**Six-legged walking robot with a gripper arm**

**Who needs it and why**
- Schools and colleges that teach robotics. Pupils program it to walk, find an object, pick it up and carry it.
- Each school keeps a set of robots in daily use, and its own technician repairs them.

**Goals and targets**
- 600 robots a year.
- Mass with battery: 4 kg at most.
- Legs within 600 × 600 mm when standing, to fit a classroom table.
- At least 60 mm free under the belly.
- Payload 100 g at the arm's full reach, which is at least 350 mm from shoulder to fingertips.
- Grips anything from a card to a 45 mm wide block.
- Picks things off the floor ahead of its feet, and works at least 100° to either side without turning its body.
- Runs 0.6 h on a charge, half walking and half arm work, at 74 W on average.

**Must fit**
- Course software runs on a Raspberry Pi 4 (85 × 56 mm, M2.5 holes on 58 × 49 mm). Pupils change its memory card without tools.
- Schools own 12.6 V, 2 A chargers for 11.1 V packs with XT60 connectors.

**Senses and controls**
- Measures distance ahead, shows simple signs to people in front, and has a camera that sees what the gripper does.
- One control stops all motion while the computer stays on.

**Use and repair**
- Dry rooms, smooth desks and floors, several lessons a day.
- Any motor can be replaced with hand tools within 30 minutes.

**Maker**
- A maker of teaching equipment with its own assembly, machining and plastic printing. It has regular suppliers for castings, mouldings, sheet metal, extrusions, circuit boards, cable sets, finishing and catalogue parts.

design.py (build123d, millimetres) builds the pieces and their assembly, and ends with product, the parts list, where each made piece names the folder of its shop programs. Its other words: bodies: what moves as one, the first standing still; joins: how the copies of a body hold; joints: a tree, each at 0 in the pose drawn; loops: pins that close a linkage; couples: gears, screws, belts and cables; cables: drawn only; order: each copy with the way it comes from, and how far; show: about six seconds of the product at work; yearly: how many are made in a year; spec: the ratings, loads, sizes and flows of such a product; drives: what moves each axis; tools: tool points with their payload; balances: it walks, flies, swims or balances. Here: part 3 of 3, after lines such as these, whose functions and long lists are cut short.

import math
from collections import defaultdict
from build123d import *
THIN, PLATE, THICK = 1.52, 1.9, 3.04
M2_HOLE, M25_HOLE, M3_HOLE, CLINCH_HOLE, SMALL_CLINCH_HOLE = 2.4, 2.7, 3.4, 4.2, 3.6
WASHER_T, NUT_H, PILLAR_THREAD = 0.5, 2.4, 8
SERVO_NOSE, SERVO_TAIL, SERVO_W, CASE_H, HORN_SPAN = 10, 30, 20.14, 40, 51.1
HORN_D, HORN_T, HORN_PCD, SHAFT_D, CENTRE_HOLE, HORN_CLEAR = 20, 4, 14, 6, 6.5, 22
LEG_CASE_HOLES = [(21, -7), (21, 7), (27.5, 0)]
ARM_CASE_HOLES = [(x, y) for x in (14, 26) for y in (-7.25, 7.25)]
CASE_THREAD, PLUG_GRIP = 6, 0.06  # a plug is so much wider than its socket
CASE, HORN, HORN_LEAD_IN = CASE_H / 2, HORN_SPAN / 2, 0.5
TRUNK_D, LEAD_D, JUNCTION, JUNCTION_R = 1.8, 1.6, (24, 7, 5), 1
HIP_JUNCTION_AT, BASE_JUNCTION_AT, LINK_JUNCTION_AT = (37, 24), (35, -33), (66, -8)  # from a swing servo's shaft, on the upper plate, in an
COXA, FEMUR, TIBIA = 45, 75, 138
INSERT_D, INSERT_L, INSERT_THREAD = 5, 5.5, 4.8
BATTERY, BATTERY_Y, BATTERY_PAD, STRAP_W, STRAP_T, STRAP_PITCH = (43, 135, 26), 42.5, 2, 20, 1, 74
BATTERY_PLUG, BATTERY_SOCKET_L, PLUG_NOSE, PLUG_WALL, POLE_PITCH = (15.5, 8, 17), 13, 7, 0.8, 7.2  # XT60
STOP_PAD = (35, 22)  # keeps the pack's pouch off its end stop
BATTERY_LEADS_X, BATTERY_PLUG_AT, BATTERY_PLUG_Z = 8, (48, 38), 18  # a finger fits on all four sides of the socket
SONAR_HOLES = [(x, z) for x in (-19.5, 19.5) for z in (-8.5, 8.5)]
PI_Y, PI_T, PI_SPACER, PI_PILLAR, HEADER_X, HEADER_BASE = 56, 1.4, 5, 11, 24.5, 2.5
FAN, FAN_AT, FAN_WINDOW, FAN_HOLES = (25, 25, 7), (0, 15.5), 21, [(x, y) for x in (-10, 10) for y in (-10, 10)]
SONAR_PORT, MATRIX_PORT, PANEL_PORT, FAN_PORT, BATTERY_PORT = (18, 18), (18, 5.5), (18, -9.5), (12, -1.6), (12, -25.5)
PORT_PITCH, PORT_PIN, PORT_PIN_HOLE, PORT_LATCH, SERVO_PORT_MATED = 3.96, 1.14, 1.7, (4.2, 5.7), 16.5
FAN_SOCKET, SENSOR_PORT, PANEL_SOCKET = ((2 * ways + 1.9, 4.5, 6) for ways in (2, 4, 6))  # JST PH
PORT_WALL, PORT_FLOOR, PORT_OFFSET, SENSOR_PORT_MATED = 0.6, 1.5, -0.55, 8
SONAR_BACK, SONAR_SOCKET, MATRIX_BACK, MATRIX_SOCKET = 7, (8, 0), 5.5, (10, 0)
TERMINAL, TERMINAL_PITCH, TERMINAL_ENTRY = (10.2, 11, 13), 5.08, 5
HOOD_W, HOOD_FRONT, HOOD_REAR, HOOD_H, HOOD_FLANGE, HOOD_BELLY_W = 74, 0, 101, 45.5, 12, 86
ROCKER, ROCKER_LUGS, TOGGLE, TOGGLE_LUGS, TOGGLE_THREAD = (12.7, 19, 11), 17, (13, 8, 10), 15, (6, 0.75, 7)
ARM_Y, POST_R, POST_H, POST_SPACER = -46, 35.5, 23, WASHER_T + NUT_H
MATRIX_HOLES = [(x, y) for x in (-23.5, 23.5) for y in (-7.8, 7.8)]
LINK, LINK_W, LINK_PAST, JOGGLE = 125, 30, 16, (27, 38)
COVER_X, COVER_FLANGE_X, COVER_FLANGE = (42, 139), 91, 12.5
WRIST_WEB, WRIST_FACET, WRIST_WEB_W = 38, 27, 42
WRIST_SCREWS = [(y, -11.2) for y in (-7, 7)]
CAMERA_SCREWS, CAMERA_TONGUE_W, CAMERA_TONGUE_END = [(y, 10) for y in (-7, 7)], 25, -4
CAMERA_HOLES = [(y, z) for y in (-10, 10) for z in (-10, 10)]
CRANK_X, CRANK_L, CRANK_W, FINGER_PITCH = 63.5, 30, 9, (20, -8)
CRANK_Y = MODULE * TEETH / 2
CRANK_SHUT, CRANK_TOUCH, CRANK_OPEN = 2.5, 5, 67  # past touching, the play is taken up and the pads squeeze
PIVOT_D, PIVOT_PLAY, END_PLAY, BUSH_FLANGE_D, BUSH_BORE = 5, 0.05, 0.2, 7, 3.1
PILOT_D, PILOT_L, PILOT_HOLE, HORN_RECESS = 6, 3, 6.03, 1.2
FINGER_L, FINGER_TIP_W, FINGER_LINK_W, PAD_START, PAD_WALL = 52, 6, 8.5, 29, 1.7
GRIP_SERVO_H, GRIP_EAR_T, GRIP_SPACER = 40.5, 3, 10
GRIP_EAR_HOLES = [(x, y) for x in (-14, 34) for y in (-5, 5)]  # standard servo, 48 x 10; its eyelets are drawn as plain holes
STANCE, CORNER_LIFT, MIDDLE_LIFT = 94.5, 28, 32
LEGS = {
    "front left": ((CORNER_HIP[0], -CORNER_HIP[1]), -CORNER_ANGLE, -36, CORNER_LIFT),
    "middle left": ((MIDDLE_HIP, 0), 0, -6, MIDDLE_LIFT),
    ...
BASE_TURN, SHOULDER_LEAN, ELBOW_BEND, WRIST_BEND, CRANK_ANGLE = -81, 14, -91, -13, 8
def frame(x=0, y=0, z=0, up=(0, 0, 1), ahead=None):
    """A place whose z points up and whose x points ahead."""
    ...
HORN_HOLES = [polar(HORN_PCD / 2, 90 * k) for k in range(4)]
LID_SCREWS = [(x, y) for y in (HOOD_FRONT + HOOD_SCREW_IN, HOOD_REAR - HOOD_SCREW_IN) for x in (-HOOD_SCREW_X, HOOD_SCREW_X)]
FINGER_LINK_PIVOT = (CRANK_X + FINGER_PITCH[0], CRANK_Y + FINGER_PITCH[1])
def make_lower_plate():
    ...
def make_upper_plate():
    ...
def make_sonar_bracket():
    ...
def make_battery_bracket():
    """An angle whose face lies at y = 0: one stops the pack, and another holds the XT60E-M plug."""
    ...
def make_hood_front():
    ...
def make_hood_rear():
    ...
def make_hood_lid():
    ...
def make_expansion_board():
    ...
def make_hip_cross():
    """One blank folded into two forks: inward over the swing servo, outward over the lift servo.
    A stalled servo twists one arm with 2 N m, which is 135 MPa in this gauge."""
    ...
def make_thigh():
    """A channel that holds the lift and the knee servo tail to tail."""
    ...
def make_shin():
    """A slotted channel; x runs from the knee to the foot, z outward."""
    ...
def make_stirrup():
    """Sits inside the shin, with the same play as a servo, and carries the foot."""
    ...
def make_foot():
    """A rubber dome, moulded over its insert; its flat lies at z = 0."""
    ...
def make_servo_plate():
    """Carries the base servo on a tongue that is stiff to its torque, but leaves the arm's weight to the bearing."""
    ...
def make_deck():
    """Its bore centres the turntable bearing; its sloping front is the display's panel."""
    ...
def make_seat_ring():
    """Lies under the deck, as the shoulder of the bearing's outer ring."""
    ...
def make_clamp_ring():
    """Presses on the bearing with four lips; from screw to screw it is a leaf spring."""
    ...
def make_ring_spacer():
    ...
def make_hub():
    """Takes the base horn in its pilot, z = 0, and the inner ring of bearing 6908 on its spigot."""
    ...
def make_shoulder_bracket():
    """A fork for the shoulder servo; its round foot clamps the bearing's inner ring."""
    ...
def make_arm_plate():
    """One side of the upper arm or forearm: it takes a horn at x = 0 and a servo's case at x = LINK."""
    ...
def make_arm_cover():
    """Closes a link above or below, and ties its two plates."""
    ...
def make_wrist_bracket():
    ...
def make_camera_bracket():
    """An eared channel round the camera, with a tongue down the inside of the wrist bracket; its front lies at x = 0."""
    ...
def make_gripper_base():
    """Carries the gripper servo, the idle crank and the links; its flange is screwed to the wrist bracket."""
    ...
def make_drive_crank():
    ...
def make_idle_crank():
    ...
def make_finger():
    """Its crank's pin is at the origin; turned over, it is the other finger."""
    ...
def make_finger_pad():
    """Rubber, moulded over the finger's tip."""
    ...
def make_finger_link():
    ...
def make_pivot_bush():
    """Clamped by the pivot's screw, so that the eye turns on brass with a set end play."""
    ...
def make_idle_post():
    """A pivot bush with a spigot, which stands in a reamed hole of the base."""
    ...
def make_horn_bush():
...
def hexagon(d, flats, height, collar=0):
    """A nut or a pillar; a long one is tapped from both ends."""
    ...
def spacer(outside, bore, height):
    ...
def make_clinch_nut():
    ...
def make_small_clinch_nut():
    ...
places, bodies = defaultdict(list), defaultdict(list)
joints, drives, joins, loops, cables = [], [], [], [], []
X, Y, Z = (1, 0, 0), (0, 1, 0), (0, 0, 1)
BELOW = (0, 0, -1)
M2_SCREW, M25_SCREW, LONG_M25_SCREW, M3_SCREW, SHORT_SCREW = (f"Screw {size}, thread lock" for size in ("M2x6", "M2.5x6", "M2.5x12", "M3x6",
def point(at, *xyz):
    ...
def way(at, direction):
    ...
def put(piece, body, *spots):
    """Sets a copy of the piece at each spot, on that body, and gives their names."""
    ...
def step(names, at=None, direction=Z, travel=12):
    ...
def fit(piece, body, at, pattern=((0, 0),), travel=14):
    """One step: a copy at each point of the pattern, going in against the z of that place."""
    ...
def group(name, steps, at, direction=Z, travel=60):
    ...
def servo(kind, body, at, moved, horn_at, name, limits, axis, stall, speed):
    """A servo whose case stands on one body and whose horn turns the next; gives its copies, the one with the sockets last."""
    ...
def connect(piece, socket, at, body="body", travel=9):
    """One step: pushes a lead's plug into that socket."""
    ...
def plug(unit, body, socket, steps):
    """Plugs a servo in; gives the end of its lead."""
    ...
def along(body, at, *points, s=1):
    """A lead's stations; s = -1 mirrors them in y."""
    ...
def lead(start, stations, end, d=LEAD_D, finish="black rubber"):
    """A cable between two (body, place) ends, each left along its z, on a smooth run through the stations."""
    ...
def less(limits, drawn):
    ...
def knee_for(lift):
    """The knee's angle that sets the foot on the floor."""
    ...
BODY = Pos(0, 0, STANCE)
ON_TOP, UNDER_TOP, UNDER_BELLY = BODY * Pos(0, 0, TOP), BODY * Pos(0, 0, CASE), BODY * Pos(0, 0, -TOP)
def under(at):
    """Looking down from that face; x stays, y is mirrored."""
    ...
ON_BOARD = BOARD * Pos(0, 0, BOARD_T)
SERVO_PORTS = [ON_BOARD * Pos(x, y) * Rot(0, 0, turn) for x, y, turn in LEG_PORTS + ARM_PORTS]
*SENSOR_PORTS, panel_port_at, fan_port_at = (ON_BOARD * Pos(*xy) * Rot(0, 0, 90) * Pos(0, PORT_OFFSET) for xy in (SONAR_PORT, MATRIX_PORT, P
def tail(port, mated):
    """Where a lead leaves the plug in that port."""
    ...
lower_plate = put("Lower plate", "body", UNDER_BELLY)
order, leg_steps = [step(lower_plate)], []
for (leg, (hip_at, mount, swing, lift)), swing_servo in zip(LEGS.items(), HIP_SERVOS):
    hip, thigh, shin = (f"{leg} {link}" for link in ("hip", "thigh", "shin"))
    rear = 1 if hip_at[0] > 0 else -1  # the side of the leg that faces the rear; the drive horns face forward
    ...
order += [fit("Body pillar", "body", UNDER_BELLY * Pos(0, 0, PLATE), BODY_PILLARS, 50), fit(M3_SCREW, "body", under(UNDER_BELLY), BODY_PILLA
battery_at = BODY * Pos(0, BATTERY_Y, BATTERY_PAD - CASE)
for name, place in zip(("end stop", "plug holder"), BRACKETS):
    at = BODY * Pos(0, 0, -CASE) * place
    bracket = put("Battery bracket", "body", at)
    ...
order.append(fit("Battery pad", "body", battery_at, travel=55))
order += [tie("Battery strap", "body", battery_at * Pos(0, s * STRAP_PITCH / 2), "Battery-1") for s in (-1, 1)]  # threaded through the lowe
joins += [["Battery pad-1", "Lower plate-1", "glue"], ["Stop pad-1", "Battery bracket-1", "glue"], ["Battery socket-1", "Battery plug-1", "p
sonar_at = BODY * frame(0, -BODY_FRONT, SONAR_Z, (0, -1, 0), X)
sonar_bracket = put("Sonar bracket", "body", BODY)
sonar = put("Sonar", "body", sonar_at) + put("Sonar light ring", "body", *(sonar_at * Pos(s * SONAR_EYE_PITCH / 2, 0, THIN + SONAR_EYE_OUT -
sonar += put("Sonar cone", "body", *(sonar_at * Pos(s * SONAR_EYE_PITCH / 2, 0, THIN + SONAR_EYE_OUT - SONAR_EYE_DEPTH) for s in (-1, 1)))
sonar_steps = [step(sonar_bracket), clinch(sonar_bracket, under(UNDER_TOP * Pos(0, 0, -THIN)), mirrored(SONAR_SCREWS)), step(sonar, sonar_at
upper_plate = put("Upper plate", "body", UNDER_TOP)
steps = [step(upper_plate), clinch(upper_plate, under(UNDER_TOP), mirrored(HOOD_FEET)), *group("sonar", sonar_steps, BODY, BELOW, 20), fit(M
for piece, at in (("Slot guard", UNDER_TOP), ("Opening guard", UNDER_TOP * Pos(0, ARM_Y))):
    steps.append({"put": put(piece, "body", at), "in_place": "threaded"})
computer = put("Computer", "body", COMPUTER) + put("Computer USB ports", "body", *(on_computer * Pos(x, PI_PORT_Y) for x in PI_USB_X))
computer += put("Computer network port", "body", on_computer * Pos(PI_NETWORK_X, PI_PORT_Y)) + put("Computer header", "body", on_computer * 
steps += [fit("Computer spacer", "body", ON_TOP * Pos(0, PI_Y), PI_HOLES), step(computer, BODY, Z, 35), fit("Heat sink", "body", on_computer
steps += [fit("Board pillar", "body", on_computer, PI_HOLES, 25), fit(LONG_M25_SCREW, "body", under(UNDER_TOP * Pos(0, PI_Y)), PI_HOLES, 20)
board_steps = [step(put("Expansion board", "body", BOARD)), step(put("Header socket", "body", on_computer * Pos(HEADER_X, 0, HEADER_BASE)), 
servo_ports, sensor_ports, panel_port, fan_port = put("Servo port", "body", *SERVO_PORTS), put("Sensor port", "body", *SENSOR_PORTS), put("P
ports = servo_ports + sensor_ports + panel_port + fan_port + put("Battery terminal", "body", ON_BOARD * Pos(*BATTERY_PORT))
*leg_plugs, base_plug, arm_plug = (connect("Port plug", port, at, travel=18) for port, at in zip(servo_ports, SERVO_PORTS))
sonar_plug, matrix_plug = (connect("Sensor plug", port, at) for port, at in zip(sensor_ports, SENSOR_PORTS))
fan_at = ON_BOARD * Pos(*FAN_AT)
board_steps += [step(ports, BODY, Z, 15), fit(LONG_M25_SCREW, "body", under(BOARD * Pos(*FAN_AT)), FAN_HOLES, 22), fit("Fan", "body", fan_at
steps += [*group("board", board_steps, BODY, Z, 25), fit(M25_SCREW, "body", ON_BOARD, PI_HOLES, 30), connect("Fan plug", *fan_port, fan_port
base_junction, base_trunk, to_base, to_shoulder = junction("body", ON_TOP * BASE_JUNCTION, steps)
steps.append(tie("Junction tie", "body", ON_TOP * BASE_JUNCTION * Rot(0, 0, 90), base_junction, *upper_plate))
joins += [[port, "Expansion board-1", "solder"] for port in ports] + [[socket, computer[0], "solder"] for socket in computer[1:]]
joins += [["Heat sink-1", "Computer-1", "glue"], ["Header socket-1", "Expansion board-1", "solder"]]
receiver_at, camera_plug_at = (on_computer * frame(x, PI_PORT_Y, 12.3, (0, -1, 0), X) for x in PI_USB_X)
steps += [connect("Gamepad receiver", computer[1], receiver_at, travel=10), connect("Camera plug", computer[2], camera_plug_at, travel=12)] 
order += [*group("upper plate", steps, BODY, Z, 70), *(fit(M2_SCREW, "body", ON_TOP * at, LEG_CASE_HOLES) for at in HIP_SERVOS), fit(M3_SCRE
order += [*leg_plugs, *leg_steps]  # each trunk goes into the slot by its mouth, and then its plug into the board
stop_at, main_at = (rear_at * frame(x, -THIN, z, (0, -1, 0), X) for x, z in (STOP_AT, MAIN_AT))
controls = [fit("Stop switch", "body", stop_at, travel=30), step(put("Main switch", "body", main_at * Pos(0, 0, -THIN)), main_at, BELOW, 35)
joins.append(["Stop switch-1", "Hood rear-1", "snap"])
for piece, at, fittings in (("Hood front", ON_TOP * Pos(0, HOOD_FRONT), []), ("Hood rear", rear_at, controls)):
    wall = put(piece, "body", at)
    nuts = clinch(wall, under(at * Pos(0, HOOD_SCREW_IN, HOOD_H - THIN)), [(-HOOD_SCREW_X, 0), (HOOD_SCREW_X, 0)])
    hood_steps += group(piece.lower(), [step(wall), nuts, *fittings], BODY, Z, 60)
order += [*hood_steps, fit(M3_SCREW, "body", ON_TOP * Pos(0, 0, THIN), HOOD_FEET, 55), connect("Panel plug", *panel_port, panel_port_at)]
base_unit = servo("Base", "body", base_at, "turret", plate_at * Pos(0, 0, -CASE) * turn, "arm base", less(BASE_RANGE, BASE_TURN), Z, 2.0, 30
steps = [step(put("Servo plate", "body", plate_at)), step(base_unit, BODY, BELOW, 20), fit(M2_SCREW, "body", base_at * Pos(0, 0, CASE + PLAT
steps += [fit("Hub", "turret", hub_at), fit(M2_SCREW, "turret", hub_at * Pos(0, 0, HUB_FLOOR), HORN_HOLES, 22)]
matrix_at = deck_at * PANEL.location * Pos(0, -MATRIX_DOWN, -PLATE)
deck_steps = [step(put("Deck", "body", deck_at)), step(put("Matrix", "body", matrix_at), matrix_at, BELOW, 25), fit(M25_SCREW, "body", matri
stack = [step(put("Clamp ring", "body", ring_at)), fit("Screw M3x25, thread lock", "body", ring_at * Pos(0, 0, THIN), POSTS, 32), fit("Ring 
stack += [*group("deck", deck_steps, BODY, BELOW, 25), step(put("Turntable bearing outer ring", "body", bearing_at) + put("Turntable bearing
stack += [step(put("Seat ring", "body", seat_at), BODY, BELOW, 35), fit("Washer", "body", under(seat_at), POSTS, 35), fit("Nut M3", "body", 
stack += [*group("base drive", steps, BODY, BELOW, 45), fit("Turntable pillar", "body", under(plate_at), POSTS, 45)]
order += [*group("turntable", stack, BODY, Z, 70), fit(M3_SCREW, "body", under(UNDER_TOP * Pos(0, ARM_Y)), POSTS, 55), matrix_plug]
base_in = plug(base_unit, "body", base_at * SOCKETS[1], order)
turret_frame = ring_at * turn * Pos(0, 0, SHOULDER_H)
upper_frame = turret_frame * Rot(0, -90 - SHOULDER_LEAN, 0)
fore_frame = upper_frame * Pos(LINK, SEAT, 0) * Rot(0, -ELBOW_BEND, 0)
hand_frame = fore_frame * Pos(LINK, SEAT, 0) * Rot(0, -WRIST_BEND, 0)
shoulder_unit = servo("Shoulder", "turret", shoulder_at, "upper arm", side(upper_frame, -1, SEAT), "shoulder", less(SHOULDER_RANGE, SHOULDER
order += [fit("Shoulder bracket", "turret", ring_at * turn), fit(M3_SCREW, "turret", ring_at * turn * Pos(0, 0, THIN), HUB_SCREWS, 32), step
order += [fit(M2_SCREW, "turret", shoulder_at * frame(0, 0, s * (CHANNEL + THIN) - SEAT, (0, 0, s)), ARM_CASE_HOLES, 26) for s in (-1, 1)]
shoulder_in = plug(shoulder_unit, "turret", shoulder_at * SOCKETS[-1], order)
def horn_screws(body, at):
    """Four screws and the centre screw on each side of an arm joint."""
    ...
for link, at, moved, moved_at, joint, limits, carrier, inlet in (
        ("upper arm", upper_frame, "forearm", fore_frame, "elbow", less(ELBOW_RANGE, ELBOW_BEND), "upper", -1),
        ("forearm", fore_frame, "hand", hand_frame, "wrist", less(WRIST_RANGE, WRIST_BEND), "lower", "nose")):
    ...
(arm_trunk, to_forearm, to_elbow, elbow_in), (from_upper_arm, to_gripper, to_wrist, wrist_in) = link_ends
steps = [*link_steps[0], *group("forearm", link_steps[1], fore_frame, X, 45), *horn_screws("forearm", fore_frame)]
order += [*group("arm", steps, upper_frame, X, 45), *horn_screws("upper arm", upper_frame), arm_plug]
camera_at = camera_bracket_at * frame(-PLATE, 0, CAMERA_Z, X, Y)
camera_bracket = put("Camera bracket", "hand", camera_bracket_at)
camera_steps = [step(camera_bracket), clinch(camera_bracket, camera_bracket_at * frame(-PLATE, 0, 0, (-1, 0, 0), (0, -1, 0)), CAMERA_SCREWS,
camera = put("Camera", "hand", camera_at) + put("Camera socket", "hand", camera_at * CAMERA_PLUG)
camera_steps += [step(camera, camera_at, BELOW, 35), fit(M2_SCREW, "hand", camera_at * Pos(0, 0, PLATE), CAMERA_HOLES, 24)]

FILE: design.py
grip_at = hand_frame * Pos(CRANK_X, -CRANK_Y) * Rot(0, 0, 90)
crank_frames = {s: hand_frame * Pos(CRANK_X, s * CRANK_Y) * Rot(0, 0, s * CRANK_ANGLE) for s in (-1, 1)}
grip_unit = servo("Gripper", "hand", grip_at, "drive crank", crank_frames[-1], "grip", less((CRANK_SHUT, CRANK_OPEN), CRANK_ANGLE), BELOW, 1.7, 300)
PIVOT_SCREW, BASE_UNDERSIDE, BUSH_TOP = "Pivot screw M3x14", -WASHER_T - THICK, THICK + END_PLAY


def hinge(name, on, moves, at, s, limits):
    joints.append({"name": name, "type": "hinge", "on": on, "moves": moves, "at": point(at), "axis": way(at, (0, 0, s)), "range": limits})


travel = less((CRANK_SHUT, CRANK_OPEN), CRANK_ANGLE)
follow = [travel[0] - 1, travel[1] + 1]  # fingers and links have no stops of their own, and go as far as the cranks take them
idle = crank_frames[1]
hinge("idle crank", "hand", "idle crank", idle, 1, travel)
steps = [step(put("Gripper base", "hand", hand_frame)), step(put("Horn bush", "hand", grip_at * Pos(0, 0, BASE_UNDERSIDE)), hand_frame, BELOW, 20), fit("Idle post", "hand", idle * Pos(0, 0, -WASHER_T), travel=16)]
steps += [fit("Washer", "hand", under(idle * Pos(0, 0, BASE_UNDERSIDE)), travel=20), fit(PIVOT_SCREW, "hand", under(idle * Pos(0, 0, BASE_UNDERSIDE - WASHER_T)), travel=30)]
joins.append(["Horn bush-1", "Gripper base-1", "press"])
steps += [fit("Idle crank", "idle crank", idle, travel=16), fit("Washer", "hand", idle * Pos(0, 0, BUSH_TOP)), fit("Locknut", "hand", idle * Pos(0, 0, BUSH_TOP + WASHER_T))]
steps += [fit("Servo spacer", "hand", under(grip_at * Pos(0, 0, BASE_UNDERSIDE)), GRIP_EAR_HOLES, 20), step(grip_unit, hand_frame, BELOW, 25), fit("Screw M3x16, thread lock", "hand", under(grip_at * Pos(0, 0, GRIP_EAR_Z - GRIP_EAR_T)), GRIP_EAR_HOLES, 45)]
steps += [fit("Crank pilot", "drive crank", crank_frames[-1] * Pos(0, 0, -HORN_RECESS)), fit("Horn centre screw, thread lock", "drive crank", crank_frames[-1] * Pos(0, 0, PILOT_L - HORN_RECESS))]
steps += [fit("Drive crank", "drive crank", crank_frames[-1]), fit(M2_SCREW, "drive crank", crank_frames[-1] * Pos(0, 0, THICK), HORN_HOLES, 16)]
for s, crank, name in ((-1, "drive crank", "right"), (1, "idle crank", "left")):
    finger, link = f"{name} finger", f"{name} link"
    pin = crank_frames[s] * Pos(CRANK_L, 0, 0) * Rot(0, 0, -s * CRANK_ANGLE)
    link_at = hand_frame * Pos(FINGER_LINK_PIVOT[0], s * FINGER_LINK_PIVOT[1]) * Rot(0, 0, s * CRANK_ANGLE)
    finger_at = pin * Pos(0, 0, -WASHER_T - THICK / 2) * Rot(90 - 90 * s, 0, 0)
    hinge(finger, crank, finger, pin, -s, follow)
    hinge(link, "hand", link, link_at, s, follow)
    loops.append({"between": [link, finger], "at": point(link_at, CRANK_L, 0, 0), "axis": way(hand_frame, Z)})
    tip = put("Finger", finger, finger_at) + put("Finger pad", finger, finger_at)
    joins.append([*tip[::-1], "overmould"])
    steps += [step(put("Pivot bush", finger, pin * Pos(0, 0, -WASHER_T)), hand_frame, BELOW), *group(finger, [step(tip[:1]), step(tip[1:], finger_at, X, 30)], hand_frame, BELOW, 8), fit("Washer", finger, pin * Pos(0, 0, BUSH_TOP))]
    steps += [fit(PIVOT_SCREW, finger, pin * Pos(0, 0, BUSH_TOP + WASHER_T), travel=22), fit("Locknut", finger, under(pin * Pos(0, 0, BASE_UNDERSIDE)))]
    eyes, low = [(0, 0), (CRANK_L, 0)], -2 * WASHER_T - BUSH_TOP
    steps += [step(put("Pivot bush", link, *(under(link_at) * Pos(*p) for p in eyes)), hand_frame, Z, 16), fit("Finger link", link, link_at), fit(PIVOT_SCREW, link, link_at * Pos(0, 0, PLATE), eyes, 24)]
    steps += [fit("Washer", link, under(link_at * Pos(0, 0, low + WASHER_T)), eyes), fit("Finger link", link, under(link_at * Pos(0, 0, low))), fit("Locknut", link, under(link_at * Pos(0, 0, low - PLATE)), eyes)]
hand_steps = [step(put("Wrist bracket", "hand", hand_frame)), *group("camera", camera_steps, hand_frame, Z, 40), fit(M3_SCREW, "hand", hand_frame * frame(WRIST_WEB, 0, 0, X, Y), CAMERA_SCREWS)]
hand_steps += [*group("gripper", steps, hand_frame, X, 40), fit(SHORT_SCREW, "hand", hand_frame * frame(WRIST_WEB - THIN, 0, 0, (-1, 0, 0), (0, -1, 0)), WRIST_SCREWS)]
order += [*group("hand", hand_steps, hand_frame, X, 45), *horn_screws("hand", hand_frame), connect("Sensor plug", camera[1], camera_at * CAMERA_PLUG, "hand")]
grip_in = plug(grip_unit, "hand", grip_at * GRIP_SOCKET, order)
order += [fit("Hood lid", "body", ON_TOP * Pos(0, 0, HOOD_H)), fit("Cover screw, thread lock", "body", ON_TOP * Pos(0, 0, HOOD_H + THIN), LID_SCREWS)]

# The battery goes in last, from the rear, through its loose straps and up to its stop
order += [step(put("Battery", "body", battery_at), BODY, Y, 150), fit("Battery socket", "body", battery_plug_at, travel=9)]

# The harness of base and shoulder; a loop beside the turntable lets the turret turn
lead(tail(SERVO_PORTS[-2], SERVO_PORT_MATED), along("body", BODY, (-16, 60.5, 63.5), (-11, 59.5, 65.5), (8, 57.5, 64.5), (26.5, 45, 62), (35, 24, 52), (38.5, 2, 42), (36, -12, 28)), base_trunk, TRUNK_D)
lead(to_base, along("body", BODY, (33.5, -53, 24.5), (24.5, -60, 28.5), (17.5, -64, 23), (19.5, -61, 11), (18.5, -52, 10)), base_in)
stations = along("body", BODY, (37, -54, 26), (45, -57, 27), (50, -48, 28), (44, -38, 31), (36, -27, 33), (27, -29.5, 36.5), (28.5, -41, 40), (38, -45, 42.5), (43, -48.5, 54), (39, -59, 71))
lead(to_shoulder, stations + along("turret", turret_frame, (-25, 15, -8)), shoulder_in)

# The arm's harness runs beside the shoulder's lead and passes that servo by. It winds at the foot of each link to give the joint slack, and passes each servo under a cover
UNDER_COVER = (SERVO_W / 2 + LINK_W / 2 - THIN) / 2
stations = along("body", BODY, (-18, 74, 61.5), (-11.5, 71.5, 65.5), (7.5, 63, 63.5), (27, 48, 63), (38, 24, 54), (42, 2, 45), (44, -14, 35), (45, -32, 26), (42, -48, 31), (30, -58, 32), (22, -52, 36), (23, -40, 35), (33, -35, 40), (44, -40, 43), (47.5, -48, 54), (43, -57.5, 73))
stations += along("turret", turret_frame, (-28.5, 10, -8), (-19, 9, 6), (-8, 10.5, 17)) + along("upper arm", upper_frame, (21.5, 7.5, -3), (23.5, -6, -5.5), (34, -13, -3.5), (41.5, -6.5, -6.5), (40, 7, 0), (40.5, 3.5, 10), (47, -7, 11.5))
lead(tail(SERVO_PORTS[-1], SERVO_PORT_MATED), stations, arm_trunk, TRUNK_D)
lead(to_elbow, along("upper arm", upper_frame, (85, -4.5, 10.5), (89, -0.5, 12), (95, 1.5, 16.5), (105, 6, 18), (117.5, 13.5, 19.5)), elbow_in)
stations = along("upper arm", upper_frame, *((x, LINK_JUNCTION_AT[1], UNDER_COVER) for x in (LINK - SERVO_TAIL, LINK - 10, LINK + 5)))
lead(to_forearm, stations + along("forearm", fore_frame, (-6.5, -5, 14), (2.5, 2, 16), (9, 6, 20), (13.5, 7.5, 20), (23, 5.5, 12), (30, -6, 3.5), (37, -11.5, -4), (43, -5, -9.5), (47.5, 5, -11)), from_upper_arm, TRUNK_D)
stations = along("forearm", fore_frame, *((x, 3, -UNDER_COVER) for x in (LINK - SERVO_TAIL, LINK, COVER_X[1])))
lead(to_wrist, stations + along("forearm", fore_frame, (145.5, 8, -6)), wrist_in)
stations = along("forearm", fore_frame, *((x, 12, -UNDER_COVER) for x in (LINK - SERVO_TAIL, LINK - 10)))
lead(to_gripper, stations + along("forearm", fore_frame, (123.5, 16, -13)) + along("hand", hand_frame, (-3.5, 22.5, -26.5), (-4, 20, -28.5), (2.5, 12, -32.5), (13, -2, -34), (24, -22, -33.5), (32, -26.5, -33.5), (43, -19.5, -31)), grip_in)

# The camera's lead hangs free below the forearm
camera_way = along("hand", hand_frame, (13, 4, 24)) + along("turret", turret_frame, (72, 25, 178), (58, 30, 168), (46, 30, 145), (39, 30, 118), (27, 30, 103), (-9, 30, 80))
camera_way = camera_way[:1] + [("forearm" if k < 3 else "upper arm", p) for k, (_, p) in enumerate(camera_way[1:])]
camera_way += along("upper arm", turret_frame, (-23, 28, 66), (-30, 22, 46), (-34, 19.5, 22)) + along("turret", turret_frame, (-33.5, 17, 0), (-35, 17, -19.5), (-30, 3, -26), (-25.5, -4.5, -15), (-24.5, -4, 2.5), (-23.5, -10.5, 12), (-21.5, -26.5, 5), (-24, -28, -12))  # the surplus hangs in a loop
camera_way += along("body", BODY, (25, -10, 70), (27, -8, 58), (24.5, -13, 44), (16.5, -24, 40.5), (6, -25.5, 41))
lead(("hand", camera_at * CAMERA_PLUG * Pos(0, 0, SENSOR_PORT_MATED)), camera_way, ("body", camera_plug_at * Pos(0, 0, 14)), 2.6)

# The pack's leads come forward over it and over the plug's holder; the plug's own go up through the opening to the terminal
for s, finish, from_pack, to_board in (
        (-1, "red rubber", [(11.5, 118.5, -8), (11.5, 120, 4), (11.5, 108, 13), (14, 80, 13), (27, 53, 12), (46.5, 42, 14.5), (63.5, 40.5, 18), (71.5, 41.5, 3.5)], [(23, 38.5, 9), (22.5, 36.5, 12), (19.5, 23, 17), (10, 4, 15), (9.5, -9, 15), (9.5, -17.5, 23), (9.5, -10, 40), (9.5, 2, 47.5), (9.5, 16, 46.5)]),
        (1, "black rubber", [(4.5, 118.5, -8), (4.5, 120, 4), (4.5, 108, 13), (7, 78, 13), (22, 49, 14), (45.5, 35, 14), (63.5, 33.5, 18), (72, 34, 5.5)], [(24.5, 30.5, 2.5), (22.5, 22.5, 10), (21, 11, 16), (15.5, 0, 15), (14.5, -9, 15), (14.5, -17.5, 23), (14.5, -10, 40), (14.5, 2, 47.5), (14.5, 16, 46.5)])):
    pole, way_in = s * POLE_PITCH / 2, ON_BOARD * frame(BATTERY_PORT[0] + s * TERMINAL_PITCH / 2, BATTERY_PORT[1], TERMINAL_ENTRY, (0, -1, 0))
    lead(("body", battery_at * frame(BATTERY_LEADS_X - pole, BATTERY[1] / 2, 6, Y)), along("body", BODY, *from_pack), ("body", battery_plug_at * Pos(pole, 0, BATTERY_SOCKET_L)), 2.4, finish)
    lead(("body", battery_plug_at * frame(pole, 0, -BATTERY_PLUG[2], BELOW)), along("body", BODY, *to_board), ("body", way_in), 2.4, finish)
for s, finish in ((-1, "red rubber"), (1, "black rubber")):  # the fan and both switches each have two wires
    lead(("body", fan_at * frame(6 + 0.6 * s, -FAN[1] / 2, 3, (0, -1, 0))), along("body", BODY, (5.5 + 0.6 * s, 54 + s, 46), (7, 53 + s, 51.5), (10.5, 53.8 + s, 53)), tail(fan_port_at * Pos(s, 0), SENSOR_PORT_MATED), 0.9, finish)
    for pin, lug, stations in (
            (3 if s < 0 else 1, main_at * Pos(0 if s < 0 else -4.7, 0, -THIN - TOGGLE_LUGS), [(-17 + 2 * s, 82.4, 49), (-13, 81.5, 54), (-6, 80, 58.5), (9, 74, 58.5), (14, 56, 58.5), (17.5, 48.5, 55)]),
            (5 if s < 0 else -1, stop_at * Pos(0, -3.5 * s, -ROCKER_LUGS), [(3, 80, 54.5), (11, 70, 54.5), (15, 56, 54.8)])):
        lead(("body", under(lug)), along("body", BODY, *((x - 0.4 * s, y, z - 0.5 * s) for x, y, z in stations)), tail(panel_port_at * Pos(pin, 0), SENSOR_PORT_MATED), 1, finish)
lead(tail(SENSOR_PORTS[0], SENSOR_PORT_MATED), along("body", BODY, (17.5, 64, 59), (17, 30, 58.5), (17, 2, 49), (17.5, -10, 38), (17.5, -19, 22), (17, -30, 10), (14, -50, 0), (13, -78, -3)), tail(sonar_at * SONAR_PLUG, SENSOR_PORT_MATED))
lead(tail(SENSOR_PORTS[1], SENSOR_PORT_MATED), along("body", BODY, (19, 53, 57.5), (20, 28, 54.5), (20, 2, 47), (19.5, -12, 36), (17, -32, 32), (15, -76, 33)), tail(matrix_at * MATRIX_PLUG, SENSOR_PORT_MATED))


def copies(piece, part):
    return [at * part for at in places[piece]]


if __name__ == "__main__":
    assembly = Compound(children=[
        *copies("Lower plate", make_lower_plate()),  # Lower plate
        *copies("Upper plate", make_upper_plate()),  # Upper plate
        *copies("Sonar bracket", make_sonar_bracket()),  # Sonar bracket
        *copies("Battery bracket", make_battery_bracket()),  # Battery bracket
        *copies("Hood front", make_hood_front()),  # Hood front
        *copies("Hood rear", make_hood_rear()),  # Hood rear
        *copies("Hood lid", make_hood_lid()),  # Hood lid
        *copies("Expansion board", make_expansion_board()),  # Expansion board
        *copies("Hip cross", make_hip_cross()),  # Hip cross
        *copies("Thigh", make_thigh()),  # Thigh
        *copies("Shin", make_shin()),  # Shin
        *copies("Stirrup", make_stirrup()),  # Stirrup
        *copies("Foot", make_foot()),  # Foot
        *copies("Servo plate", make_servo_plate()),  # Servo plate
        *copies("Deck", make_deck()),  # Deck
        *copies("Seat ring", make_seat_ring()),  # Seat ring
        *copies("Clamp ring", make_clamp_ring()),  # Clamp ring
        *copies("Ring spacer", make_ring_spacer()),  # Ring spacer
        *copies("Hub", make_hub()),  # Hub
        *copies("Shoulder bracket", make_shoulder_bracket()),  # Shoulder bracket
        *copies("Arm plate", make_arm_plate()),  # Arm plate
        *copies("Arm cover", make_arm_cover()),  # Arm cover
        *copies("Wrist bracket", make_wrist_bracket()),  # Wrist bracket
        *copies("Camera bracket", make_camera_bracket()),  # Camera bracket
        *copies("Gripper base", make_gripper_base()),  # Gripper base
        *copies("Drive crank", make_drive_crank()),  # Drive crank
        *copies("Idle crank", make_idle_crank()),  # Idle crank
        *copies("Finger", make_finger()),  # Finger
        *copies("Finger pad", make_finger_pad()),  # Finger pad
        *copies("Finger link", make_finger_link()),  # Finger link
        *copies("Pivot bush", make_pivot_bush()),  # Pivot bush
        *copies("Idle post", make_idle_post()),  # Idle post
        *copies("Horn bush", make_horn_bush()),  # Horn bush
        *copies("Leg servo case", make_leg_servo_case()),  # Leg servo case
        *copies("Leg servo shell", make_servo_shell()),  # Leg servo shell
        *copies("Leg servo sockets", make_servo_sockets()),  # Leg servo sockets
        *copies("Leg servo output", make_leg_servo_output()),  # Leg servo output
        *copies("Base servo case", make_arm_servo_case()),  # Base servo case
        *copies("Base servo shell", make_servo_shell()),  # Base servo shell
        *copies("Base servo sockets", make_servo_sockets()),  # Base servo sockets
        *copies("Base servo output", make_base_servo_output()),  # Base servo output
        *copies("Shoulder servo case", make_arm_servo_case()),  # Shoulder servo case
        *copies("Shoulder servo shell", make_servo_shell()),  # Shoulder servo shell
        *copies("Shoulder servo sockets", make_servo_sockets()),  # Shoulder servo sockets
        *copies("Shoulder servo output", make_arm_servo_output()),  # Shoulder servo output
        *copies("Arm servo case", make_arm_servo_case()),  # Arm servo case
        *copies("Arm servo shell", make_servo_shell()),  # Arm servo shell
        *copies("Arm servo sockets", make_servo_sockets()),  # Arm servo sockets
        *copies("Arm servo output", make_arm_servo_output()),  # Arm servo output
        *copies("Gripper servo case", make_gripper_servo_case()),  # Gripper servo case
        *copies("Gripper servo output", make_gripper_servo_output()),  # Gripper servo output
        *copies("Servo plug", make_servo_plug()),  # Servo plug
        *copies("Turntable bearing inner ring", make_bearing_inner_ring()),  # Turntable bearing inner ring
        *copies("Turntable bearing outer ring", make_bearing_outer_ring()),  # Turntable bearing outer ring
        *copies("Battery", make_battery()),  # Battery
        *copies("Battery socket", make_battery_socket()),  # Battery socket
        *copies("Battery plug", make_battery_plug()),  # Battery plug
        *copies("Junction", make_junction()),  # Junction
        *copies("Junction tie", make_junction_tie()),  # Junction tie
        *copies("Hip tie", make_hip_tie()),  # Hip tie
        *copies("Thigh tie", make_thigh_tie()),  # Thigh tie
        *copies("Battery pad", foam_pad(*BATTERY[:2])),  # Battery pad
        *copies("Stop pad", foam_pad(*STOP_PAD)),  # Stop pad
        *copies("Battery strap", make_battery_strap()),  # Battery strap
        *copies("Computer", make_computer()),  # Computer
        *copies("Computer USB ports", make_computer_usb_ports()),  # Computer USB ports
        *copies("Computer network port", make_computer_network_port()),  # Computer network port
        *copies("Computer header", make_computer_header()),  # Computer header
        *copies("Heat sink", make_heat_sink()),  # Heat sink
        *copies("Header socket", make_header_socket()),  # Header socket
        *copies("Servo port", make_servo_port()),  # Servo port
        *copies("Port plug", make_port_plug()),  # Port plug
        *copies("Sensor port", board_port(SENSOR_PORT)),  # Sensor port
        *copies("Sensor plug", small_plug(SENSOR_PORT)),  # Sensor plug
        *copies("Panel port", board_port(PANEL_SOCKET)),  # Panel port
        *copies("Panel plug", small_plug(PANEL_SOCKET)),  # Panel plug
        *copies("Fan port", board_port(FAN_SOCKET)),  # Fan port
        *copies("Fan plug", small_plug(FAN_SOCKET)),  # Fan plug
        *copies("Fan", make_fan()),  # Fan
        *copies("Stop switch", make_stop_switch()),  # Stop switch
        *copies("Main switch", make_main_switch()),  # Main switch
        *copies("Slot guard", make_slot_guard()),  # Slot guard
        *copies("Opening guard", make_opening_guard()),  # Opening guard
        *copies("Battery terminal", make_battery_terminal()),  # Battery terminal
        *copies("Camera plug", make_camera_plug()),  # Camera plug
        *copies("Gamepad receiver", make_gamepad_receiver()),  # Gamepad receiver
        *copies("Camera", make_camera()),  # Camera
        *copies("Camera socket", board_port(SENSOR_PORT)),  # Camera socket
        *copies("Sonar", make_sonar()),  # Sonar
        *copies("Sonar light ring", make_sonar_light_ring()),  # Sonar light ring
        *copies("Sonar cone", make_sonar_cone()),  # Sonar cone
        *copies("Matrix", make_matrix()),  # Matrix
        *copies("Foot insert", make_foot_insert()),  # Foot insert
        *copies("Body pillar", hexagon(3, 5, CASE_H)),  # Body pillar
        *copies("Turntable pillar", hexagon(3, 5, POST_H)),  # Turntable pillar
        *copies("Board pillar", hexagon(2.5, 4.5, PI_PILLAR)),  # Board pillar
        *copies("Computer spacer", spacer(5, M25_HOLE, PI_SPACER)),  # Computer spacer
        *copies("Crank pilot", spacer(PILOT_D, 3.2, PILOT_L)),  # Crank pilot
        *copies("Servo spacer", spacer(5, 3.2, GRIP_SPACER)),  # Servo spacer
        *copies("Screw M2x6, thread lock", pan_screw(2, 6, 4, 1.6)),  # Screw M2x6, thread lock
        *copies("Screw M2.5x6, thread lock", pan_screw(2.5, 6, 5, 2.1)),  # Screw M2.5x6, thread lock
        *copies("Screw M2.5x12, thread lock", pan_screw(2.5, 12, 5, 2.1)),  # Screw M2.5x12, thread lock
        *copies("Horn centre screw, thread lock", pan_screw(3, 6, 5.6, 2.4)),  # Horn centre screw, thread lock
        *copies("Screw M3x6, thread lock", button_screw(6)),  # Screw M3x6, thread lock
        *copies("Screw M3x5, thread lock", button_screw(5)),  # Screw M3x5, thread lock
        *copies("Cover screw, thread lock", button_screw(5)),  # Cover screw, thread lock
        *copies("Pivot screw M3x14", button_screw(14)),  # Pivot screw M3x14
        *copies("Screw M3x16, thread lock", button_screw(16)),  # Screw M3x16, thread lock
        *copies("Screw M3x25, thread lock", button_screw(25)),  # Screw M3x25, thread lock
        *copies("Locknut", hexagon(3, 5.5, NUT_H, 1.6)),  # Locknut
        *copies("Nut M3", hexagon(3, 5.5, NUT_H)),  # Nut M3
        *copies("Nut M2.5, thread lock", hexagon(2.5, 5, 2)),  # Nut M2.5, thread lock
        *copies("Switch nut", hexagon(TOGGLE_THREAD[0], 8, 2)),  # Switch nut
        *copies("Washer", spacer(7, 3.2, WASHER_T)),  # Washer
        *copies("Clinch nut", make_clinch_nut()),  # Clinch nut
        *copies("Small clinch nut", make_small_clinch_nut()),  # Small clinch nut
    ])


def tapped(d, pitch, points, top, depth):
    """Tapped holes along z, from the height top."""
    return [{"male": False, "d": d, "pitch": pitch, "from": [x, y, top], "to": [x, y, top - depth]} for x, y in points]


def both_faces(d, pitch, points, top, depth):
    return tapped(d, pitch, points, top, depth) + tapped(d, pitch, points, -top, -depth)


def servo_pieces(kind, name, holes, horn_threads):
    name = f"{name}, 9-12.6 V, brushed DC motor, metal gears, ball bearings, potentiometer"
    return {
        f"{kind} servo case": {"bought": name, "finish": "black plastic", "material": "PA6-GF30", "grams": 44, "threads": both_faces(2, 0.4, holes, CASE, CASE_THREAD)},
        f"{kind} servo shell": {"bought": name, "finish": "#8c2140 paint", "material": "aluminium 6063-T6", "grams": 6},
        f"{kind} servo sockets": {"bought": name, "finish": "white plastic", "material": "PA6", "grams": 2},
        f"{kind} servo output": {"bought": name, "finish": "black paint", "material": "aluminium 6061-T6", "grams": 11, "threads": horn_threads},
    }


def made(*names, material="aluminium 5052-H32", finish="#26272c anodised"):
    return {name: {"folder": name.lower().replace(" ", "_"), "material": material, "finish": finish} for name in names}


def pillar(d, pitch, length):
    spans = [(length, length)] if length < 2 * PILLAR_THREAD else [(length, PILLAR_THREAD), (0, -PILLAR_THREAD)]
    return {"bought": f"hexagon pillar M{d} x {length}, both ends tapped", "material": "brass C360", "finish": "brass", "threads": [t for span in spans for t in tapped(d, pitch, [(0, 0)], *span)]}


def bushing(thread):
    d, pitch, length = thread
    return [{"male": True, "d": d, "pitch": pitch, "from": [0, 0, 0], "to": [0, 0, length]}]


def panel_nut(thread):
    return {"bought": "panel nut M{} x {}".format(*thread), "material": "brass C360", "finish": "nickel", "threads": tapped(*thread[:2], [(0, 0)], 2, 2)}


def white(name, grams):
    return {"bought": name, "finish": "white plastic", "material": "PA6", "grams": grams}


HORN_THREADS = both_faces(2, 0.4, HORN_HOLES, HORN, HORN_T)
CENTRE_THREADS = both_faces(3, 0.5, [(0, 0)], HORN, 8)
GRIPPER_SERVO = "bus servo 17 kg cm with ears, 9-12.6 V, brushed DC motor, metal gears, ball bearings, potentiometer"
COMPUTER_NAME, SONAR_NAME, BEARING_NAME = "Raspberry Pi 4 computer with memory card, 5 V 6 W", "ultrasonic sensor module, I2C, 5 V 0.2 W", "deep-groove ball bearing 6908-ZZ, 40 x 62 x 12"
CAMERA_NAME = "USB camera module 640 x 480, 5 V 0.5 W"
TRIPODS = (("front left", "middle right", "rear left"), ("front right", "middle left", "rear right"))
WALK_LIFT = round(math.degrees(math.asin((TIBIA - STANCE) / FEMUR)), 1)  # it walks on upright shins, which spares the lift servos
AT_REST = dict.fromkeys((drive["joint"] for drive in drives), 0)


def stride(lifted, forward):
    """A tripod step: one set of legs is in the air, and the sets swing against each other."""
    move = {}
    for k, tripod in enumerate(TRIPODS):
        for leg in tripod:
            move[f"{leg} swing"] = 14 * forward * (1 - 2 * k) * (-1 if "left" in leg else 1)
            drawn, (up, bent) = LEGS[leg][3], (24, -14) if k == lifted else (0, 0)
            move[f"{leg} lift"], move[f"{leg} knee"] = WALK_LIFT - drawn + up, round(-90 - WALK_LIFT - knee_for(drawn) + bent, 1)
    return move


product = {
    "name": "Hexapod walking robot with gripper arm",
    "yearly": 600,
    "pieces": {
        **made("Lower plate", "Upper plate", "Sonar bracket", "Battery bracket", "Hood front", "Hood rear", "Hood lid", "Hip cross", "Thigh", "Shin", "Stirrup"),
        **made("Servo plate", "Deck", "Seat ring", "Clamp ring", "Shoulder bracket", "Arm plate", "Arm cover", "Wrist bracket", "Camera bracket"),
        **made("Gripper base", "Finger", "Finger link"),
        **made("Hub", "Ring spacer", "Drive crank", "Idle crank", material="aluminium 6061-T6"),
        **made("Pivot bush", "Idle post", "Horn bush", material="brass C360", finish="brass"),
        **made("Foot", "Finger pad", material="rubber NBR", finish="black rubber"),
        **made("Expansion board", material="FR4", finish="black"),
        **servo_pieces("Leg", "double-shaft bus servo 20 kg cm for legs", LEG_CASE_HOLES, HORN_THREADS),
        **servo_pieces("Base", "single-shaft bus servo 20 kg cm", ARM_CASE_HOLES, tapped(2, 0.4, HORN_HOLES, HORN, HORN_T)),
        **servo_pieces("Shoulder", "double-shaft bus servo 35 kg cm", ARM_CASE_HOLES, HORN_THREADS + CENTRE_THREADS),
        **servo_pieces("Arm", "double-shaft bus servo 17 kg cm for arms", ARM_CASE_HOLES, HORN_THREADS + CENTRE_THREADS),
        "Gripper servo case": {"bought": GRIPPER_SERVO, "finish": "black plastic", "material": "PA6-GF30", "grams": 50},
        "Gripper servo output": {"bought": GRIPPER_SERVO, "finish": "black paint", "material": "aluminium 6061-T6", "grams": 6, "threads": tapped(2, 0.4, HORN_HOLES, 0, HORN_T) + tapped(3, 0.5, [(0, 0)], -HORN_RECESS, 8 - HORN_RECESS)},
        "Servo plug": {"bought": "keyed three-way plug of a bus servo lead", "finish": "white plastic", "material": "PA6", "grams": 0.3},
        "Turntable bearing inner ring": {"bought": BEARING_NAME, "finish": "steel", "material": "bearing steel 100Cr6", "grams": 40},
        "Turntable bearing outer ring": {"bought": BEARING_NAME, "finish": "steel", "material": "bearing steel 100Cr6", "grams": 70},
        "Battery": {"bought": "lithium polymer battery 3S 11.1 V 5.2 Ah 25C with its own protection and balancing board and thermistor", "finish": "black plastic", "grams": 370},
        "Battery socket": {"bought": "XT60 socket on the pack's leads, 30 A, 60 A peak", "finish": "black plastic", "material": "PA6", "grams": 3.5},
        "Battery plug": {"bought": "XT60E-M panel plug on the robot's leads, 30 A, 60 A peak", "finish": "black plastic", "material": "PA6", "grams": 5},

        "Junction": {"bought": "moulded Y junction of a three-core servo harness, 10 A", "finish": "black plastic", "material": "PVC", "grams": 1.2},
        **{f"{place} tie": {"bought": f"cable tie 2.5 x 100, at a {place.lower()}", "finish": "black plastic", "material": "PA6", "grams": 0.2} for place in ("Junction", "Hip", "Thigh")},
        "Battery pad": {"bought": "self-adhesive foam pad 135 x 43 x 2", "finish": "black rubber", "material": "foam", "grams": 1},
        "Stop pad": {"bought": "self-adhesive foam pad 35 x 22 x 2", "finish": "black rubber", "material": "foam", "grams": 0.2},
        "Battery strap": {"bought": "hook-and-loop strap 20 mm", "finish": "black fabric", "material": "fabric", "grams": 3},
        "Computer": {"bought": COMPUTER_NAME, "finish": "#1f6b3a plastic", "material": "FR4", "grams": 26},
        "Computer USB ports": {"bought": COMPUTER_NAME, "finish": "steel", "grams": 6},
        "Computer network port": {"bought": COMPUTER_NAME, "finish": "steel", "grams": 6},
        "Computer header": {"bought": COMPUTER_NAME, "finish": "black plastic", "grams": 2},
        "Heat sink": {"bought": "self-adhesive heat sink 30 x 25 x 5", "finish": "aluminium", "material": "aluminium 6063-T6"},
        "Header socket": {"bought": "socket strip 2 x 20, 2.54 pitch", "finish": "black plastic", "grams": 3},
        "Servo port": white("three-way board header, 3.96 pitch, 10 A", 0.8),
        "Port plug": white("keyed three-way plug of a harness's trunk, 3.96 pitch, 10 A", 0.8),
        "Sensor port": white("four-way board socket, 2.0 pitch, 2 A", 0.2),
        "Sensor plug": white("keyed four-way plug of a sensor's lead, 2.0 pitch, 2 A", 0.2),
        "Panel port": white("six-way board socket, 2.0 pitch, 2 A", 0.3),
        "Panel plug": white("keyed six-way plug of the rear wall's leads, 2.0 pitch, 2 A", 0.3),
        "Fan port": white("two-way board socket, 2.0 pitch, 2 A", 0.1),
        "Fan plug": white("keyed two-way plug, 2.0 pitch, 2 A", 0.1),
        "Fan": {"bought": "fan 25 x 25 x 7, 5 V 0.5 W", "finish": "black plastic", "material": "PBT-GF30", "grams": 5},
        "Stop switch": {"bought": "snap-in rocker switch 21 x 15, on-off, 6 A", "finish": "#c0281e plastic", "material": "PA6", "grams": 4},
        "Main switch": {"bought": "miniature toggle switch with M6 bushing, on-off, 3 A", "finish": "black plastic", "grams": 4, "threads": bushing(TOGGLE_THREAD)},
        "Switch nut": panel_nut(TOGGLE_THREAD),
        "Slot guard": {"bought": "grommet strip for 2 mm sheet, 150 long", "finish": "black rubber", "material": "rubber EPDM"},
        "Opening guard": {"bought": "grommet strip for 2 mm sheet, 215 long", "finish": "black rubber", "material": "rubber EPDM"},
        "Battery terminal": {"bought": "two-way screw terminal, 5.08 pitch, 24 A", "finish": "#1f5fbf plastic", "material": "PA6", "grams": 4},
        "Camera plug": {"bought": "USB type A plug of the camera's lead", "finish": "black plastic", "grams": 5},
        "Gamepad receiver": {"bought": "USB receiver of the 2.4 GHz gamepad", "finish": "black plastic", "grams": 2},
        "Camera": {"bought": CAMERA_NAME, "finish": "black plastic", "grams": 12, "threads": tapped(2, 0.4, CAMERA_HOLES, 0, CASE_THREAD)},
        "Camera socket": white(CAMERA_NAME, 0.2),
        "Sonar": {"bought": SONAR_NAME, "finish": "black plastic", "grams": 12, "threads": tapped(2, 0.4, SONAR_HOLES, 0, CASE_THREAD)},
        "Sonar light ring": {"bought": SONAR_NAME, "finish": "white plastic", "grams": 0.2},
        "Sonar cone": {"bought": SONAR_NAME, "finish": "aluminium", "grams": 0.2},
        "Matrix": {"bought": "dot matrix display module, 16 x 8 LEDs, 5 V 0.3 W", "finish": "#9a9694 plastic", "grams": 12, "threads": tapped(2.5, 0.45, MATRIX_HOLES, 0, MATRIX_BACK)},
        "Foot insert": {"bought": "blind moulding insert M3 x 5.5 with anchor flange", "finish": "brass", "material": "brass C360", "threads": tapped(3, 0.5, [(0, 0)], 0, -INSERT_THREAD)},
        "Body pillar": pillar(3, 0.5, CASE_H),
        "Turntable pillar": pillar(3, 0.5, POST_H),
        "Board pillar": pillar(2.5, 0.45, PI_PILLAR) | {"finish": "nickel"},
        "Computer spacer": {"bought": "round spacer 5 x 2.7 x 5", "finish": "brass", "material": "brass C360"},
        "Crank pilot": {"bought": "round spacer 6 x 3.2 x 3", "finish": "brass", "material": "brass C360"},
        "Servo spacer": {"bought": "round spacer 5 x 3.2 x 10", "finish": "black paint", "material": "aluminium 6061-T6"},
        M2_SCREW: {"bought": "ISO7045 M2x6", "finish": "stainless steel"},
        M25_SCREW: {"bought": "ISO7045 M2.5x6", "finish": "stainless steel"},
        LONG_M25_SCREW: {"bought": "ISO7045 M2.5x12", "finish": "stainless steel"},
        "Horn centre screw, thread lock": {"bought": "ISO7045 M3x6", "finish": "stainless steel"},
        M3_SCREW: {"bought": "ISO7380 M3x6", "finish": "stainless steel"},
        SHORT_SCREW: {"bought": "ISO7380 M3x5", "finish": "stainless steel"},
        "Cover screw, thread lock": {"bought": "ISO7380 M3x5", "finish": "blackened steel"},
        PIVOT_SCREW: {"bought": "ISO7380 M3x14", "finish": "blackened steel"},
        "Screw M3x16, thread lock": {"bought": "ISO7380 M3x16", "finish": "blackened steel"},
        "Screw M3x25, thread lock": {"bought": "ISO7380 M3x25", "finish": "blackened steel"},
        "Locknut": {"bought": "ISO10511 M3", "finish": "blackened steel"},
        "Nut M3": {"bought": "ISO4032 M3", "finish": "blackened steel"},
        "Nut M2.5, thread lock": {"bought": "ISO4032 M2.5", "finish": "stainless steel"},
        "Washer": {"bought": "ISO7089 M3"},
        "Clinch nut": {"bought": "CLINCH M3"},
        "Small clinch nut": {"bought": "miniature self-clinching nut M2 for a 3.6 hole", "material": "stainless steel 304", "finish": "stainless steel", "threads": tapped(2, 0.4, [(0, 0)], 1.65, 2.45)},
    },
    "bodies": dict(bodies),
    "joins": joins,
    "joints": joints,
    "loops": loops,
    "couples": [{"follows": "idle crank", "drive": "grip", "ratio": 1, "between": ["Idle crank-1", "Drive crank-1"]}],
    "drives": drives,
    "tools": [{"on": "Finger pad-1", "at": point(hand_frame, CRANK_X + CRANK_L + FINGER_L - 8, -2, -2), "payload_kg": 0.1}],
    "balances": True,
    # Rails
    #   Battery, 11.1 V (9 to 12.6), 58 Wh, 130 A at most: two 14 AWG silicone leads through the XT60 pair to terminal J1, then the 20 A fuse and the main switch's MOSFET.
    #     The robot has no charging inlet. The pack's XT60 is pulled at the left side, and goes to the pack's own 12.6 V, 2 A charger; its board balances the cells and reads the thermistor.
    #   Servo rail, 11.1 V, behind the stop switch's MOSFET; a leg servo takes 1.2 A for each N m.
    #     7.4 A walking on upright shins: bearing lifts 2.2, raised lifts 0.6, swings and knees 12 x 0.3, arm 1.0. Crouched, as drawn, each leg takes 1.4 A over the step, and the rail 9.4 A.
    #     4.3 A standing on upright shins with the arm at work: legs 6 x 0.45, arm 1.6. 16 A in a crouched tripod step with the payload out and the grip stalled.
    #     All 23 motors starting at once take 56 A for some 20 ms: the pack gives that at 9 V or more, so the computer runs on, and the fuse bears it for 0.2 s.
    #   5 V, 4 A: step-down converter and ideal diode, which keeps a USB-C supply off the other rails; computer (through its header), fan, sonar and matrix; camera and receiver by USB. 8.5 W from the pack.
    #   3.3 V, 0.2 A: regulator; bus buffer, inertial sensor, battery gauge, buzzer (70 mA at most) and lamps.
    # Each servo has its own driver, potentiometer and stall cut-out, and takes supply, ground and data by its own 22 AWG lead (2.4 A stalled, the shoulder 3 A). No servo's plug carries another's current.
    #   Each of the eight keyed 10 A ports feeds a 20 AWG trunk through an 8 A fuse in clips, which bears all its servos stalled and opens on a short. A jam is ended by the servo's cut-out.
    #   Ports 1 to 6: swing, lift and knee of one leg; 3.1 A for a crouched middle leg under body and payload (0.3, 2.1, 0.7), 3.6 A at rated torque, 7.2 A stalled.
    #   Port 7: base and shoulder; 1.8 A with the payload at full reach (0.6, 1.2), 5.4 A stalled.
    #   Port 8: elbow, wrist and gripper; 2.5 A with the payload at full reach and the rated grip (1.0, 0.3, 1.2), 3.7 A with the grip stalled, 7.2 A with all three.
    # The red rocker on the hood's rear wall cuts all drives, and the toggle beside it everything; both reach their MOSFETs by the panel port.
    # The sonar hangs on the I2C port, the matrix on its two-wire port, the camera on USB, the fan on its own port. There are no brakes.
    "cables": cables,
    "order": order,  # a plug or junction hangs on its lead until the step that seats it, and each horn is set with its servo centred
    "show": [
        {"move": stride(None, 0), "seconds": 0.3},
        {"move": {**stride(0, 0), "arm base": 40}, "seconds": 0.4},
        {"move": {**stride(None, 1), "arm base": 81, "grip": 20}, "seconds": 0.4},
        {"move": {**stride(1, 0), "grip": 59}, "seconds": 0.4},
        {"move": {**stride(None, -1), "shoulder": -30}, "seconds": 0.4},
        {"move": {**stride(0, 0), "shoulder": -60, "elbow": 10, "wrist": -10}, "seconds": 0.5},
        {"move": {**stride(None, 0), "shoulder": -88, "elbow": 32, "wrist": -28}, "seconds": 0.7},
        {"move": {"grip": 22}, "seconds": 0.5},
        {"move": {"shoulder": -15, "elbow": 20, "wrist": -5}, "seconds": 0.9},
        {"move": {"arm base": 150}, "seconds": 0.8},
        {"move": {"grip": 59}, "seconds": 0.4},
        {"move": AT_REST, "seconds": 1},
    ],
    # On 80% of its pack it walks 30 minutes at 91 W (crouched, 24 at 113 W), or stands and works its arm 49 minutes at 56 W. The rating is for half of each.
    "spec": {"grams": 3300, "volts": 11.1, "watts": 74, "run_hours": 0.6},
}
